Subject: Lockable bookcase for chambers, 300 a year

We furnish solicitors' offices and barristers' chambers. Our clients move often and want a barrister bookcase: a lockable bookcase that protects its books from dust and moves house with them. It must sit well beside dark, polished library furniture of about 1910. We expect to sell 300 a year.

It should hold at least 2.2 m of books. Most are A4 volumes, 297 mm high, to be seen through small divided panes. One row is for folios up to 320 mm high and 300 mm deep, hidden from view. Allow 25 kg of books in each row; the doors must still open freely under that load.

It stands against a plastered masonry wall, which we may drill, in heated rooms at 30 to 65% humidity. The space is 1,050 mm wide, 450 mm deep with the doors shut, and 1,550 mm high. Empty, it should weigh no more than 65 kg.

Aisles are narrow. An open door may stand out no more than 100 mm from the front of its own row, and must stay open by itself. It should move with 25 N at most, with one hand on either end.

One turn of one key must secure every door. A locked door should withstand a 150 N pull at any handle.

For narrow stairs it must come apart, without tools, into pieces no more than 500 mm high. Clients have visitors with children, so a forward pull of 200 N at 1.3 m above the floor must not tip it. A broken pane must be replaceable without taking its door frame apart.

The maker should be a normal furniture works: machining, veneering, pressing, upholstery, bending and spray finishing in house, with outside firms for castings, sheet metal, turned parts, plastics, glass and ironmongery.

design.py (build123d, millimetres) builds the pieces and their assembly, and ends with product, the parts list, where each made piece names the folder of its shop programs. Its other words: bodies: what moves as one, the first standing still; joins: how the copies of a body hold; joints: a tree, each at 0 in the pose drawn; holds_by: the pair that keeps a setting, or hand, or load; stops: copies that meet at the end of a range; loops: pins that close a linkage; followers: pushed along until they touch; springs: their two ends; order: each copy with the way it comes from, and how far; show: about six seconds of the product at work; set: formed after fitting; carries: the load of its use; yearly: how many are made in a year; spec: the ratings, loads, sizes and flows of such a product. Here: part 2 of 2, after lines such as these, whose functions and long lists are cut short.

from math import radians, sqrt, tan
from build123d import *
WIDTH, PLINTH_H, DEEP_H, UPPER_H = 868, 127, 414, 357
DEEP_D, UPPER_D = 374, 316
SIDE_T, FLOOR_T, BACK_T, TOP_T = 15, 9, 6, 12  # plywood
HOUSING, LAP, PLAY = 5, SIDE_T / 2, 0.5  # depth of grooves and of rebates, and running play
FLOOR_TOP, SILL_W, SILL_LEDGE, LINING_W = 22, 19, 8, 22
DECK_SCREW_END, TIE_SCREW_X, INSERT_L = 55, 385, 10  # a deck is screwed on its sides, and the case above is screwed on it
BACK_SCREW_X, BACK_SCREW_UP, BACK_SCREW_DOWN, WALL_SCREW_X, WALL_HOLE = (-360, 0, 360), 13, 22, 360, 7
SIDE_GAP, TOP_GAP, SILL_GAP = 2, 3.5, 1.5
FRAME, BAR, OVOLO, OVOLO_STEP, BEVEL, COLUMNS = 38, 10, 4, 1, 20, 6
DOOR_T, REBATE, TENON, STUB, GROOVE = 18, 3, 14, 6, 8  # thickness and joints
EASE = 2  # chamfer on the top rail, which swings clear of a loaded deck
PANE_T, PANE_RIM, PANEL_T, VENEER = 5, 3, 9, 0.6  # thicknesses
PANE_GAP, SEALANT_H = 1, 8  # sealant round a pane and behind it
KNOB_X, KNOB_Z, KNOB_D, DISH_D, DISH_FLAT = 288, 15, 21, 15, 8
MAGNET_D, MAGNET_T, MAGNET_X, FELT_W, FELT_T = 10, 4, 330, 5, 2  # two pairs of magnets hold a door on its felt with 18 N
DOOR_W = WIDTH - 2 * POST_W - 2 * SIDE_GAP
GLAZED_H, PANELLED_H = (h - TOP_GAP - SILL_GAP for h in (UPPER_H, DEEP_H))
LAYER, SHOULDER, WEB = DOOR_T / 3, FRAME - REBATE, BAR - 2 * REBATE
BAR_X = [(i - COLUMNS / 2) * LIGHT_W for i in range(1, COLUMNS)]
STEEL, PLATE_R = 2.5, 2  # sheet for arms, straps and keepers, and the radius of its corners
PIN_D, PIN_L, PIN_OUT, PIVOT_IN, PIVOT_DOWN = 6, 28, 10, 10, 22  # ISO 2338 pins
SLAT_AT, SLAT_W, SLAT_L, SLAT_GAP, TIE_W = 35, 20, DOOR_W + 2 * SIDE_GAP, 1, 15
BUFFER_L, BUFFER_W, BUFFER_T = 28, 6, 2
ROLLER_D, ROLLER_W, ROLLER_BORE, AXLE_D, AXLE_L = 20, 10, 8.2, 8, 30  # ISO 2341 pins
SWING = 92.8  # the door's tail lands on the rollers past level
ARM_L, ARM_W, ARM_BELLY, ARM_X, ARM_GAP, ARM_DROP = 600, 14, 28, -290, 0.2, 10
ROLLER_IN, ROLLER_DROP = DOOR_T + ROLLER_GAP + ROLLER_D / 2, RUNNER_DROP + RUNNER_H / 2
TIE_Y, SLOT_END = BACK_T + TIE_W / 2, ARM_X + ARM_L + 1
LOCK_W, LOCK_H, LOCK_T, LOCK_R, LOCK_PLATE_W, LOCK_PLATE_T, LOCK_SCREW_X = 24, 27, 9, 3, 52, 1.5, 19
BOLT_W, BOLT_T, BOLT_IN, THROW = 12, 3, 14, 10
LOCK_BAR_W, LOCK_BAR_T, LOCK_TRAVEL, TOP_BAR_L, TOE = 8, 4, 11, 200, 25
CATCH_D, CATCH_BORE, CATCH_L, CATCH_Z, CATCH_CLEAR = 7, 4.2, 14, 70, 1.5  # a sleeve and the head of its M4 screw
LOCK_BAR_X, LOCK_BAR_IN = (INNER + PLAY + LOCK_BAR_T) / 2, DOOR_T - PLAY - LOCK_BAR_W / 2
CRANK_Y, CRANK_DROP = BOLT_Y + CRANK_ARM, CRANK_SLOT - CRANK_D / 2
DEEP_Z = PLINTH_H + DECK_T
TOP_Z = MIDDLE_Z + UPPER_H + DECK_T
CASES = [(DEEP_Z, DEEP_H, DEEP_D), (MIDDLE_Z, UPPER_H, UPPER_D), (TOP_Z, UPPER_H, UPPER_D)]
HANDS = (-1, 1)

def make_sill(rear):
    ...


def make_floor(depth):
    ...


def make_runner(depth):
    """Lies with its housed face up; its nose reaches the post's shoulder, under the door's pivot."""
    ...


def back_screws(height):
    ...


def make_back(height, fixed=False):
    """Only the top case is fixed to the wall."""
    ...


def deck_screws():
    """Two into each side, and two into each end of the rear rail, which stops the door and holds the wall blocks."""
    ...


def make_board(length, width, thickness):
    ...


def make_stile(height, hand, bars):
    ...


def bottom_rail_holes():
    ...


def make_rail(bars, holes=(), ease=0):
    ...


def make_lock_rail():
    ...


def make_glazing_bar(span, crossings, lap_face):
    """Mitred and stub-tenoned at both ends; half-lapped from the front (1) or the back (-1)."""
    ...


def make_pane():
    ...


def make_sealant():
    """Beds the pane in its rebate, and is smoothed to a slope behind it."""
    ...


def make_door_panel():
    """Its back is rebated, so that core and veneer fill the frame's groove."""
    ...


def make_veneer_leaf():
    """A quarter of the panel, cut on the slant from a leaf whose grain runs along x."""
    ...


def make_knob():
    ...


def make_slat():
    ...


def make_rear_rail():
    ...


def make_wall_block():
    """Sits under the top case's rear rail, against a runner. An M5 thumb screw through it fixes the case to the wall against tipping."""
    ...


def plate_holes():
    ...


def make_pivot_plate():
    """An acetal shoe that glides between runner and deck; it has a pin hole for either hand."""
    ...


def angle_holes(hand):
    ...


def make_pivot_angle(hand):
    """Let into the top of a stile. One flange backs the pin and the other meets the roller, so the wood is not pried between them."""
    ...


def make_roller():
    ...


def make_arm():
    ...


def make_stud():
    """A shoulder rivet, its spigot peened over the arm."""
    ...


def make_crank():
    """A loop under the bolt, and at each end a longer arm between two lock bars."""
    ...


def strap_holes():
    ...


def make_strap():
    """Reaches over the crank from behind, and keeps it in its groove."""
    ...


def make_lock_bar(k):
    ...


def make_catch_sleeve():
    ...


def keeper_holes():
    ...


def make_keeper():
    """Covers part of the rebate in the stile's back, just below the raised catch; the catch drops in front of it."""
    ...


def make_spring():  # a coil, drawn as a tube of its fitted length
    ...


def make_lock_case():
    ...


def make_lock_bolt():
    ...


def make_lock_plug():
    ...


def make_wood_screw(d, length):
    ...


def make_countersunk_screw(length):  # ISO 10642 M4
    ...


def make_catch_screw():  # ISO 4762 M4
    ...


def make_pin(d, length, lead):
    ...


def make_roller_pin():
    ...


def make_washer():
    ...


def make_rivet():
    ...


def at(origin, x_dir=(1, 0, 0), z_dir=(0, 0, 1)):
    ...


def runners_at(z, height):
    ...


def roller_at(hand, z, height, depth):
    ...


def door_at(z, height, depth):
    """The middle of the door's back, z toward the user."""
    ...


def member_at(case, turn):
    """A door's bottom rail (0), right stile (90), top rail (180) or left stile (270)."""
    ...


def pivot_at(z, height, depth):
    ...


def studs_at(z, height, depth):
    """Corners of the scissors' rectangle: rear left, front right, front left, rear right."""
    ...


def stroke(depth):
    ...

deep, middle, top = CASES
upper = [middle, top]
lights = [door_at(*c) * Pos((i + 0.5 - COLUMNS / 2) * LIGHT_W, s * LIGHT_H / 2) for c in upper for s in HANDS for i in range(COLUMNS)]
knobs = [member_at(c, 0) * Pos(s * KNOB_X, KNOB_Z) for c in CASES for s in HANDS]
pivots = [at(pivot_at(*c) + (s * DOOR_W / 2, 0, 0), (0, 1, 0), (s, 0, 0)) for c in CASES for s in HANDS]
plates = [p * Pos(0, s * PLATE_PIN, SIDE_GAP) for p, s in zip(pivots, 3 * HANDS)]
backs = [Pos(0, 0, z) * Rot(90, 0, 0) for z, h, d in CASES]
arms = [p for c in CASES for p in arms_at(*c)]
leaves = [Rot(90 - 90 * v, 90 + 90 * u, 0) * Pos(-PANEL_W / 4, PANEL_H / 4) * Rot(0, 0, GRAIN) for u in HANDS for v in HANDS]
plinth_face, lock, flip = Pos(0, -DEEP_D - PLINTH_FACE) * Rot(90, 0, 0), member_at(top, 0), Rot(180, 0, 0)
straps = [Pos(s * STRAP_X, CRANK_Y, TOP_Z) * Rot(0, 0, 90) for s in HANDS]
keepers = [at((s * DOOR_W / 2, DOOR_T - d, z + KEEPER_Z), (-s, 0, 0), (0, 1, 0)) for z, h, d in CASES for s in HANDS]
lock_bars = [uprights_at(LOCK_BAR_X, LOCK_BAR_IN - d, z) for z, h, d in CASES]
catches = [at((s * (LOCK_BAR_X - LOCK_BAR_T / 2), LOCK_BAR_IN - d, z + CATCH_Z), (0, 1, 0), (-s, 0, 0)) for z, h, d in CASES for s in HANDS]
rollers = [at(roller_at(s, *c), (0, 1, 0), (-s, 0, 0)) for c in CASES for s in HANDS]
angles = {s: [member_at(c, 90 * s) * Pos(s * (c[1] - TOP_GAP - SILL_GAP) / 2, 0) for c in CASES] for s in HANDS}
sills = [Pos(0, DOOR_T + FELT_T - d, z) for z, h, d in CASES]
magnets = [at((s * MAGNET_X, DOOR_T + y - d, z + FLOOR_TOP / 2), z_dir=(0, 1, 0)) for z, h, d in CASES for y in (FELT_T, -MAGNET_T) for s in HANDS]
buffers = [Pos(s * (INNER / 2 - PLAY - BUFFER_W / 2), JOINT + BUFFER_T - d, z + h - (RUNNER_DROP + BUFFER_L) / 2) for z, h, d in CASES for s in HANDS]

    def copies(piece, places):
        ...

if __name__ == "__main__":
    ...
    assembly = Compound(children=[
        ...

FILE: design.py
        Pos(0, -BACK_T - SILL_W, DEEP_Z + FLOOR_TOP - FLOOR_T) * make_floor(DEEP_D),  # Deep floor
        *copies(make_floor(UPPER_D), [Pos(0, -BACK_T - SILL_W, z + FLOOR_TOP - FLOOR_T) for z, h, d in upper]),  # Floor
        *copies(make_sill(False), sills),  # Front sill

        *copies(make_sill(True), [at((0, -BACK_T, z), (-1, 0, 0)) for z, h, d in CASES]),  # Rear sill
        *copies(make_board(DOOR_W, FELT_T, FELT_W), [p * Pos(0, 0, FLOOR_TOP - FELT_W) for p in sills]),  # Dust strip
        *copies(make_pin(MAGNET_D, MAGNET_T, 0.2), magnets),  # Magnet
        *copies(make_board(BUFFER_W, BUFFER_T, BUFFER_L), buffers),  # Buffer
        *copies(make_roller(), rollers),  # Roller
        *copies(make_roller_pin(), [p * Pos(0, 0, ROLLER_W + PLAY) for p in rollers]),  # Roller pin
        *copies(make_runner(DEEP_D), runners_at(DEEP_Z, DEEP_H)),  # Deep runner
        *copies(make_runner(UPPER_D), [p for z, h, d in upper for p in runners_at(z, h)]),  # Runner
        *copies(make_rear_rail(), [Pos(0, -TIE_Y, z + h) for z, h, d in CASES]),  # Rear rail
        *copies(make_wall_block(), [Pos(s * WALL_SCREW_X, -TIE_Y, TOP_Z + UPPER_H - ROLLER_DROP) for s in HANDS]),  # Wall block
        backs[0] * make_back(DEEP_H),  # Deep back
        backs[1] * make_back(UPPER_H),  # Back
        backs[2] * make_back(UPPER_H, True),  # Top back
        *copies(make_wood_screw(3, 16), [p * Pos(place) * flip for p, c in zip(backs, CASES) for place in back_screws(c[1])]),  # Back screw
        member_at(deep, 270) * make_stile(PANELLED_H, -1, []),  # Deep left stile
        member_at(deep, 90) * make_stile(PANELLED_H, 1, []),  # Deep right stile
        member_at(deep, 180) * make_rail([], ease=EASE),  # Deep top rail
        member_at(deep, 0) * make_rail([], bottom_rail_holes()),  # Deep bottom rail
        door_at(*deep) * Pos(0, 0, 2 * LAYER - VENEER) * make_door_panel(),  # Door panel
        *copies(make_veneer_leaf(), [door_at(*deep) * Pos(0, 0, 2 * LAYER - VENEER / 2) * p for p in leaves]),  # Veneer leaf
        *copies(make_stile(GLAZED_H, -1, [0]), [member_at(c, 270) for c in upper]),  # Left stile
        *copies(make_stile(GLAZED_H, 1, [0]), [member_at(c, 90) for c in upper]),  # Right stile
        *copies(make_rail(BAR_X, ease=EASE), [member_at(c, 180) for c in upper]),  # Top rail
        member_at(middle, 0) * make_rail(BAR_X, bottom_rail_holes()),  # Bottom rail
        lock * make_lock_rail(),  # Lock rail
        *copies(make_glazing_bar(DOOR_W, BAR_X, -1), [door_at(*c) for c in upper]),  # Cross bar
        *copies(make_glazing_bar(GLAZED_H, [0], 1), [door_at(*c) * Pos(x, 0) * Rot(0, 0, 90) for c in upper for x in BAR_X]),  # Upright bar
        *copies(make_pane(), [p * Pos(0, 0, SEALANT_H) for p in lights]),  # Pane
        *copies(make_sealant(), lights),  # Sealant
        *copies(make_knob(), [p * Pos(0, 0, DOOR_T) for p in knobs]),  # Knob
        *copies(make_countersunk_screw(25), [p * Pos(0, 0, 0.12) * flip for p in knobs]),  # Knob screw
        *copies(make_pivot_angle(-1), angles[-1]),  # Left pivot angle
        *copies(make_pivot_angle(1), angles[1]),  # Right pivot angle
        *copies(make_wood_screw(2.5, 20), [angles[s][k] * at(hole[0], z_dir=(0, -1, 0)) for k in range(3) for s in HANDS for hole in angle_holes(s)[1:]]),  # Angle screw
        *copies(make_pin(PIN_D, PIN_L, 0.6), [p * Pos(0, 0, PIN_OUT - PIN_L) for p in pivots]),  # Pivot pin
        *copies(make_washer(), pivots),  # Pivot washer
        *copies(make_pivot_plate(), plates),  # Pivot plate
        *copies(make_wood_screw(3, 25), [p * Pos(hole[0]) for p in plates for hole in plate_holes()[2:]]),  # Plate screw
        *copies(make_slat(), [Pos(0, SLAT_AT + SLAT_W / 2 - d, z + h) for z, h, d in CASES]),  # Hinge slat
        *copies(make_arm(), arms),  # Scissor arm
        *copies(make_stud(), [p * Pos(s * ARM_L / 2, 0) for p in arms for s in HANDS]),  # Arm stud
        *copies(make_rivet(), [p * Pos(0, 0, STEEL) for p in arms[1::2]]),  # Arm rivet
        lock * make_lock_case(),  # Lock case
        lock * make_lock_plug(),  # Lock plug
        lock * make_lock_bolt(),  # Lock bolt
        *copies(make_wood_screw(3, 12), [lock * Pos(s * LOCK_SCREW_X, KNOB_Z) * flip for s in HANDS]),  # Lock screw
        Pos(0, CRANK_Y, TOP_Z - CRANK_DROP) * make_crank(),  # Lock crank
        *copies(make_strap(), straps),  # Crank strap
        *copies(make_wood_screw(3, 12), [p * Pos(hole[0]) for p in straps for hole in strap_holes()]),  # Strap screw
        *copies(make_lock_bar(0), lock_bars[0]),  # Deep lock bar
        *copies(make_lock_bar(1), lock_bars[1]),  # Lock bar
        *copies(make_lock_bar(2), lock_bars[2]),  # Top lock bar
        *copies(make_catch_sleeve(), catches),  # Catch sleeve
        *copies(make_catch_screw(), [p * Pos(0, 0, CATCH_L) for p in catches]),  # Catch screw
        *copies(make_keeper(), keepers),  # Keeper
        *copies(make_wood_screw(3, 16), [p * Pos(hole[0]) for p in keepers for hole in keeper_holes()]),  # Keeper screw
        *copies(make_spring(), [Pos(s * LOCK_BAR_X, LOCK_BAR_IN - DEEP_D, PLINTH_H) for s in HANDS]),  # Return spring
    ])


# ---------------------------------------------------------------- the product
def made(material, finish, *names):
    return {name: {"folder": name.lower().replace(" ", "_"), "material": material, "finish": finish} for name in names}


def own(k, name, each=1):
    """The copies of a piece that belong to section k, counted from below."""
    return [f"{name}-{k * each + i + 1}" for i in range(each)]


def sized(k, name, each=1):
    """The same for a piece that the deep case has in a size of its own."""
    return own(k - 1, name, each) if k else own(0, "Deep " + name.lower(), each)


def joined(firsts, seconds, how="glue"):
    return [[a, b, how] for a in firsts for b in seconds]


def paired(firsts, seconds, how="glue"):
    return [[a, b, how] for a, b in zip(firsts, seconds)]


def put(names, way=None, travel=40):
    return {"put": names, "from": way, "travel": travel} if way else {"put": names}


def from_both_sides(names, travel=40, sense=1):
    half = len(names) // 2
    return [put(names[:half], [-sense, 0, 0], travel), put(names[half:], [sense, 0, 0], travel)]


def group(name, steps, way=None, travel=40):
    return [{"group": name, "steps": steps}, put(["@" + name], way, travel)]

ABOVE, BELOW, FRONT, REAR = [0, 0, 1], [0, 0, -1], [0, -1, 0], [0, 1, 0]
DECKS = ["Base deck-1", "Ledge deck-1", "Middle deck-1", "Top deck-1"]
LEVELS, SIDES = ["bottom", "middle", "top"], ["left", "right"]
LOCK_BARS = [own(0, name, 2) for name in ("Deep lock bar", "Lock bar", "Top lock bar")]
LOCK = "cut cupboard lock 52 x 27, backset 15, barrel 16, throw 10"


def decking(k, sides):
    """Joins and steps that put deck k, with its mouldings, over the pegs of its sides."""
    deck, pegs, front = [DECKS[k]], own(k, "Stacking peg", 4), own(k, "Front moulding")
    ends = own(k % 2, "End moulding" if k > 1 else "Deep end moulding", 2)
    joins = joined(deck, front + ends) + joined(sides[:1], pegs[:2]) + joined(sides[1:], pegs[2:])
    inserts = [put(own(k, "Tie insert", 4), ABOVE)] if k < 3 else []
    return joins, [put(pegs, ABOVE), *group(f"deck {k}", [put(deck), put(front, FRONT), *from_both_sides(ends), *inserts], ABOVE, 60)]


def door(k):
    """Copies, joins and steps of door k."""
    stiles, upper = sized(k, "Left stile") + sized(k, "Right stile"), sized(k, "Top rail")
    lower, magnets = [["Deep bottom rail-1"], ["Bottom rail-1"], ["Lock rail-1"]][k], own(k, "Magnet", 4)[2:]
    knobs, screws, pins, washers = (own(k, name, 2) for name in ("Knob", "Knob screw", "Pivot pin", "Pivot washer"))
    joins = joined(stiles, lower + upper) + paired(stiles, pins) + joined(lower, magnets)
    frame = [put(lower, BELOW), put(upper, ABOVE), *from_both_sides(stiles)]
    if k:
        cross, bars = own(k - 1, "Cross bar"), own(k - 1, "Upright bar", COLUMNS - 1)
        panes, sealant = own(k - 1, "Pane", 2 * COLUMNS), own(k - 1, "Sealant", 2 * COLUMNS)
        joins += joined(bars, lower + cross + upper) + joined(cross, stiles + sealant) + paired(sealant, panes) + paired(sealant, COLUMNS * lower + COLUMNS * upper)
        steps = [put(bars), put(cross, FRONT), *frame, put(panes, REAR), {"put": sealant, "in_place": "poured"}]
    else:
        leaves = own(0, "Veneer leaf", 4)
        joins += joined(["Door panel-1"], leaves + lower + upper)
        steps = [put(["Door panel-1"]), *[put([leaf], FRONT) for leaf in leaves], *frame]
    steps += [put(knobs, FRONT), put(screws + magnets, REAR), *from_both_sides(own(k, "Left pivot angle") + own(k, "Right pivot angle")),
              *from_both_sides(pins), *from_both_sides(own(k, "Angle screw", 4)), *from_both_sides(washers)]
    if k == 2:
        steps += [put(["Lock case-1", "Lock plug-1", "Lock bolt-1"], REAR), put(own(0, "Lock screw", 2), REAR)]
    return [name for step in steps for name in step["put"] if name not in ("Lock plug-1", "Lock bolt-1")], joins, steps

def section(k):
    """Bodies, joins and steps of case k. With its deck unscrewed, the scissors and the raised door lift out at the top."""
    sides, floor = sized(k, "Left side") + sized(k, "Right side"), sized(k, "Floor")
    posts, runners, linings = (sized(k, name, 2) for name in ("Post", "Runner", "Lining"))
    sill, rear_sill, felt, rail, slat, rivet = (own(k, name) for name in ("Front sill", "Rear sill", "Dust strip", "Rear rail", "Hinge slat", "Arm rivet"))
    plates, arms, buffers, rollers, axles, sleeves, catches, keepers = (
        own(k, name, 2) for name in ("Pivot plate", "Scissor arm", "Buffer", "Roller", "Roller pin", "Catch sleeve", "Catch screw", "Keeper"))
    screws, studs, keeper_screws, magnets = (own(k, name, 4) for name in ("Plate screw", "Arm stud", "Keeper screw", "Magnet"))
    name = LEVELS[k]
    blocks = own(0, "Wall block", 2) if k == 2 else []
    door_copies, joins, door_steps = door(k)
    deck_joins, deck_steps = decking(k + 1, sides)
    bodies = {f"{name} slat": slat + plates + screws, f"{name} door": door_copies + keepers + keeper_screws,
              f"{name} lower arm": arms[:1] + studs[:2] + rivet, f"{name} upper arm": arms[1:] + studs[2:]}
    for i, side in enumerate(SIDES):
        bodies |= {f"{name} {side} roller": [rollers[i]], f"{name} {side} lock bar": [LOCK_BARS[k][i], sleeves[i], catches[i]]}
    joins += deck_joins + joined(floor, sill + rear_sill + sides) + joined(sill, felt + magnets[:2]) + joined(rail, runners + sides + blocks) + paired(runners, blocks)
    joins += paired(3 * sides, posts + runners + linings) + paired(3 * posts, runners + linings + buffers) + paired(runners, axles)
    joins += joined(arms[:1], studs[:2], "stake") + joined(arms[1:], studs[2:], "stake")
    steps = [put(floor), put(sill + rear_sill, BELOW), *from_both_sides(sides), put(posts + felt + magnets[:2], FRONT), put(buffers, REAR),
             *from_both_sides(runners, sense=-1), *from_both_sides(linings, sense=-1), *[put([block], ABOVE) for block in blocks], put(rail, ABOVE), put(LOCK_BARS[k], ABOVE, 480),
             *[step for pair in (sleeves, catches, rollers, axles) for step in from_both_sides(pair, sense=-1)],
             *group(f"{name} door", [*door_steps, *from_both_sides(plates), put(slat, REAR), *from_both_sides(screws)], ABOVE, 460),
             put(keepers, REAR, 400), put(keeper_screws, REAR, 400),
             *group(f"{name} scissors", [put(arms[:1]), put(studs[:2], BELOW), put(arms[1:], ABOVE), put(studs[2:], BELOW), put(rivet, ABOVE)], ABOVE),
             *deck_steps, put(own(k, "Deck screw", len(deck_screws())), ABOVE, 60)]
    return bodies, joins, steps


def stacked(k, more=()):
    """Case k is set on the pegs below and screwed down through its sills, from inside; its back goes on last."""
    return [*group(f"{LEVELS[k]} case", [*SECTIONS[k][2], *more], ABOVE), {"put": own(k, "Tie screw", 4), "path": [[0, 0, 110], [0, 400, 0]]},
            put([["Deep back-1", "Back-1", "Top back-1"][k]], REAR), put(own(k, "Back screw", 6), REAR)]


def case_joints(k):
    """A door has no stay: it is lowered by hand, and stays open only when slid in. As it comes down, its back bears on the
    rollers and draws the slat forward; the magnets pull it home."""
    name, pivot, studs, (z, height, depth) = LEVELS[k], pivot_at(*CASES[k]), studs_at(*CASES[k]), CASES[k]
    return [{"name": f"{name} slide", "type": "slide", "on": "stack", "moves": f"{name} slat", "at": pivot, "axis": REAR, "range": [0, stroke(depth)], "after": {f"{name} swing": 90}},
            {"name": f"{name} swing", "type": "hinge", "on": f"{name} slat", "moves": f"{name} door", "at": pivot, "axis": [-1, 0, 0], "range": [0, SWING], "holds_by": "hand"},
            # The arms turn only as far as the slat takes them, about 30 degrees at most; their hinges have no range of their own
            {"name": f"{name} arm", "type": "hinge", "on": "stack", "moves": f"{name} lower arm", "at": studs[0], "axis": ABOVE},
            {"name": f"{name} scissors", "type": "hinge", "on": f"{name} lower arm", "moves": f"{name} upper arm", "at": (studs[0] + studs[1]) / 2, "axis": ABOVE},
            *[{"name": f"{name} {side} roller", "type": "hinge", "on": "stack", "moves": f"{name} {side} roller", "at": roller_at(s, *CASES[k]), "axis": [1, 0, 0]}
              for s, side in zip(HANDS, SIDES)],
            *[{"name": f"{name} {side} catch", "type": "slide", "on": "stack", "moves": f"{name} {side} lock bar", "at": [s * LOCK_BAR_X, LOCK_BAR_IN - depth, z + CATCH_Z],
               "axis": BELOW, "range": [0, LOCK_TRAVEL]} for s, side in zip(HANDS, SIDES)]]


def scissor_loops(k):
    name, studs = LEVELS[k], studs_at(*CASES[k])
    return [{"between": [f"{name} slat", f"{name} upper arm"], "at": studs[2], "axis": ABOVE},
            {"between": [f"{name} slat", f"{name} lower arm"], "at": studs[1], "axis": ABOVE, "type": "slot", "along": [1, 0, 0]},
            {"between": ["stack", f"{name} upper arm"], "at": studs[3], "axis": ABOVE, "type": "slot", "along": [1, 0, 0]}]


def case_stops(k):
    name = LEVELS[k]
    return [{"joint": f"{name} swing", "at": 0, "between": sized(k, "Left stile") + own(k, "Dust strip")},
            {"joint": f"{name} swing", "at": SWING, "between": own(k, "Left pivot angle") + own(k, "Roller", 2)[:1]},
            {"joint": f"{name} slide", "at": 0, "between": own(k, "Pivot plate", 2)[:1] + own(k, "Buffer", 2)[:1]},
            {"joint": f"{name} slide", "at": stroke(CASES[k][2]), "between": own(k, "Hinge slat") + own(k, "Rear rail")},
            *[{"joint": f"{name} {side} catch", "at": end, "between": [sleeve, lining]}
              for side, sleeve, lining in zip(SIDES, own(k, "Catch sleeve", 2), sized(k, "Lining", 2)) for end in (0, LOCK_TRAVEL)]]


def lock_followers(i):
    deep, middle, top = (bars[i] for bars in LOCK_BARS)
    return [{"joint": f"middle {SIDES[i]} catch", "between": [middle, "Lock crank-1"], "toward": -1},
            {"joint": f"bottom {SIDES[i]} catch", "between": [deep, middle], "toward": -1},
            {"joint": f"top {SIDES[i]} catch", "between": [top, "Lock crank-1"], "toward": 1}]


SECTIONS = [section(k) for k in range(3)]
PLINTH_SIDES, PLINTH_RAILS, CORNERS, CORNICE_ENDS = (own(0, name, 2) for name in ("Plinth side", "Plinth rail", "Plinth corner", "Cornice end"))
BASE_JOINS, BASE_STEPS = decking(0, PLINTH_SIDES)
KEY_AT = [0, -UPPER_D, TOP_Z + SILL_GAP + KNOB_Z]

product = {
    "name": "Sectional barrister bookcase",
    "yearly": 300,
    "pieces": {
        **made("mahogany", "mahogany", "Plinth front", "Front moulding", "Deep end moulding", "End moulding", "Cornice front", "Cornice end", "Cornice rail",
               "Deep post", "Post", "Deep lining", "Lining", "Front sill", "Deep left stile", "Deep right stile", "Deep top rail", "Deep bottom rail", "Veneer leaf",
               "Left stile", "Right stile", "Top rail", "Bottom rail", "Lock rail", "Cross bar", "Upright bar"),
        **made("mahogany", "rosewood", "Plinth corner"),  # mahogany stained dark
        # The plywood comes faced with mahogany or pale veneer; each board is drawn as one solid
        **made("plywood", "mahogany", "Plinth side", "Base deck", "Ledge deck", "Middle deck", "Top deck", "Cornice top",
               "Deep left side", "Deep right side", "Left side", "Right side", "Door panel"),
        **made("plywood", "oak", "Deep floor", "Floor", "Deep back", "Back", "Top back", "Plinth rail"),
        **made("beech", "beech", "Rear sill", "Deep runner", "Runner", "Rear rail", "Wall block", "Hinge slat"),
        **made("acetal (POM)", "black plastic", "Pivot plate", "Roller"),
        **made("mild steel S235", "zinc steel", "Deep lock bar", "Lock bar", "Top lock bar", "Crank strap", "Keeper"),
        **made("mild steel S235", "blackened steel", "Scissor arm"),
        **made("steel C45", "zinc steel", "Lock crank"),
        **made("spring steel", "steel", "Return spring"),
        **made("brass C360", "brass", "Knob", "Left pivot angle", "Right pivot angle", "Catch sleeve"),
        "Arm stud": {"folder": "arm_stud", "material": "brass C260", "finish": "brass", "set": True},
        "Pane": {"bought": "bevelled glass pane 119 x 137 x 5", "material": "glass", "finish": "clear", "grams": 181},
        "Sealant": {"bought": "polyurethane glazing sealant, brown", "material": "rubber", "finish": "mahogany", "grams": 11},
        "Dust strip": {"bought": "self-adhesive felt strip 5 x 2, 816 long", "material": "felt", "finish": "brown felt", "grams": 2},
        "Buffer": {"bought": "self-adhesive rubber strip 6 x 2, 28 long", "material": "rubber", "finish": "black rubber", "grams": 0.4},
        "Stacking peg": {"bought": "plain beech dowel 8 x 50, chamfered", "material": "beech", "finish": "beech", "grams": 1.7},
        "Tie insert": {"bought": "screw-in insert M4 x 10, wood thread 8, slotted", "material": "brass", "finish": "brass", "grams": 2.5,
                       "threads": [{"male": male, "d": size, "pitch": pitch, "from": [0, 0, 0], "to": [0, 0, INSERT_L]} for male, size, pitch in ((False, 4, 0.7), (True, 8, -2.5))]},
        "Roller pin": {"bought": "clevis pin ISO2341 A 8 x 30, zinc-plated", "material": "free-cutting steel", "finish": "zinc steel", "grams": 15},
        "Back screw": {"bought": "WOOD 3x16"}, "Plate screw": {"bought": "WOOD 3x25"}, "Lock screw": {"bought": "WOOD 3x12"}, "Strap screw": {"bought": "WOOD 3x12"},
        "Keeper screw": {"bought": "WOOD 3x16"}, "Angle screw": {"bought": "WOOD 2.5x20"}, "Deck screw": {"bought": "WOOD 4x45"},
        "Knob screw": {"bought": "ISO10642 M4x25"}, "Catch screw": {"bought": "ISO4762 M4x18"},
        "Tie screw": {"bought": "knurled thumb screw M4 x 30, head 16 x 8", "material": "brass", "finish": "brass", "grams": 17,
                      "threads": [{"male": True, "d": 4, "pitch": 0.7, "from": [0, 0, -30], "to": [0, 0, 0]}]},
        "Pivot washer": {"bought": "NYLON M6"}, "Magnet": {"bought": "MAGNET 10x4"},
        "Pivot pin": {"bought": "ISO2338 6x28"}, "Arm rivet": {"bought": "RIVET 4x5.2"},  # the rivet is closed over a shim, so that the arms turn
        "Lock case": {"bought": LOCK, "material": "brass", "finish": "brass", "grams": 45},
        "Lock plug": {"bought": LOCK, "material": "brass", "finish": "brass", "grams": 6},
        "Lock bolt": {"bought": LOCK, "material": "brass", "finish": "brass", "grams": 7},
    },
    # With its tie screws undone the stack lifts apart, case by case; it stands here as one body
    "bodies": {"stack": [DECKS[0]], **{name: body for bodies, joins, steps in SECTIONS for name, body in bodies.items()},
               "plug": ["Lock plug-1"], "bolt": ["Lock bolt-1"], "crank": ["Lock crank-1"]},
    "joins": [*joined(PLINTH_SIDES, PLINTH_RAILS + ["Plinth front-1", DECKS[0]]), *joined(["Plinth front-1"], CORNERS + DECKS[:1]), *BASE_JOINS,
              *[join for bodies, joins, steps in SECTIONS for join in joins],
              *joined(["Cornice top-1"], CORNICE_ENDS + ["Cornice front-1", "Cornice rail-1"]), *joined(DECKS[3:], CORNICE_ENDS, "rests")],
    "joints": [*[joint for k in range(3) for joint in case_joints(k)],
               {"name": "key", "type": "hinge", "on": "top door", "moves": "plug", "at": KEY_AT, "axis": REAR, "range": [0, 180], "holds_by": ["Lock plug-1", "Lock case-1"]},
               {"name": "bolt", "type": "slide", "on": "top door", "moves": "bolt", "at": KEY_AT, "axis": BELOW, "range": [0, THROW], "holds_by": ["Lock bolt-1", "Lock case-1"]},
               {"name": "crank", "type": "hinge", "on": "stack", "moves": "crank", "at": [0, CRANK_Y, TOP_Z - CRANK_DROP], "axis": [1, 0, 0], "range": [0, 18]}],
    "stops": [stop for k in range(3) for stop in case_stops(k)],
    "loops": [loop for k in range(3) for loop in scissor_loops(k)],
    "followers": [{"joint": "crank", "between": ["Lock crank-1", "Lock bolt-1"], "toward": -1}, *lock_followers(0), *lock_followers(1)],
    "springs": [{"copy": spring, "from": ["stack", [s * LOCK_BAR_X, LOCK_BAR_IN - DEEP_D, PLINTH_H]], "to": [f"bottom {side} lock bar", [s * LOCK_BAR_X, LOCK_BAR_IN - DEEP_D, DEEP_Z]]}
                for s, side, spring in zip(HANDS, SIDES, own(0, "Return spring", 2))],
    "order": [put(PLINTH_RAILS), *from_both_sides(PLINTH_SIDES), put(["Plinth front-1"], FRONT), put(CORNERS, FRONT), *BASE_STEPS, put(own(0, "Return spring", 2), ABOVE),
              *stacked(0), *stacked(1, [put(["Lock crank-1"], ABOVE), put(own(0, "Crank strap", 2), ABOVE), put(own(0, "Strap screw", 4), ABOVE)]), *stacked(2),
              *group("cornice", [put(["Cornice top-1"]), put(CORNICE_ENDS, BELOW), put(["Cornice rail-1"], BELOW), put(["Cornice front-1"], FRONT)], ABOVE)],
    "show": [{"move": {"key": 180, "bolt": THROW}, "seconds": 0.5}, {"move": {"key": 0, "bolt": 0}, "seconds": 0.5},
             {"move": {"top swing": 90}, "seconds": 0.9}, {"move": {"top slide": stroke(UPPER_D), "bottom swing": 90}, "seconds": 0.9},
             {"move": {"bottom slide": stroke(DEEP_D), "middle swing": 90}, "seconds": 0.9}, {"move": {"middle slide": stroke(UPPER_D)}, "seconds": 0.9},
             {"move": {f"{name} slide": 0 for name in LEVELS}, "seconds": 0.9}, {"move": {f"{name} swing": 0 for name in LEVELS}, "seconds": 0.9}],
    "carries": [{"on": sized(k, "Floor"), "newtons": 300} for k in range(3)],
    "spec": {"size": [900, 380, 1400]},  # nominal; over the mouldings it is 918 x 391 x 1375
}
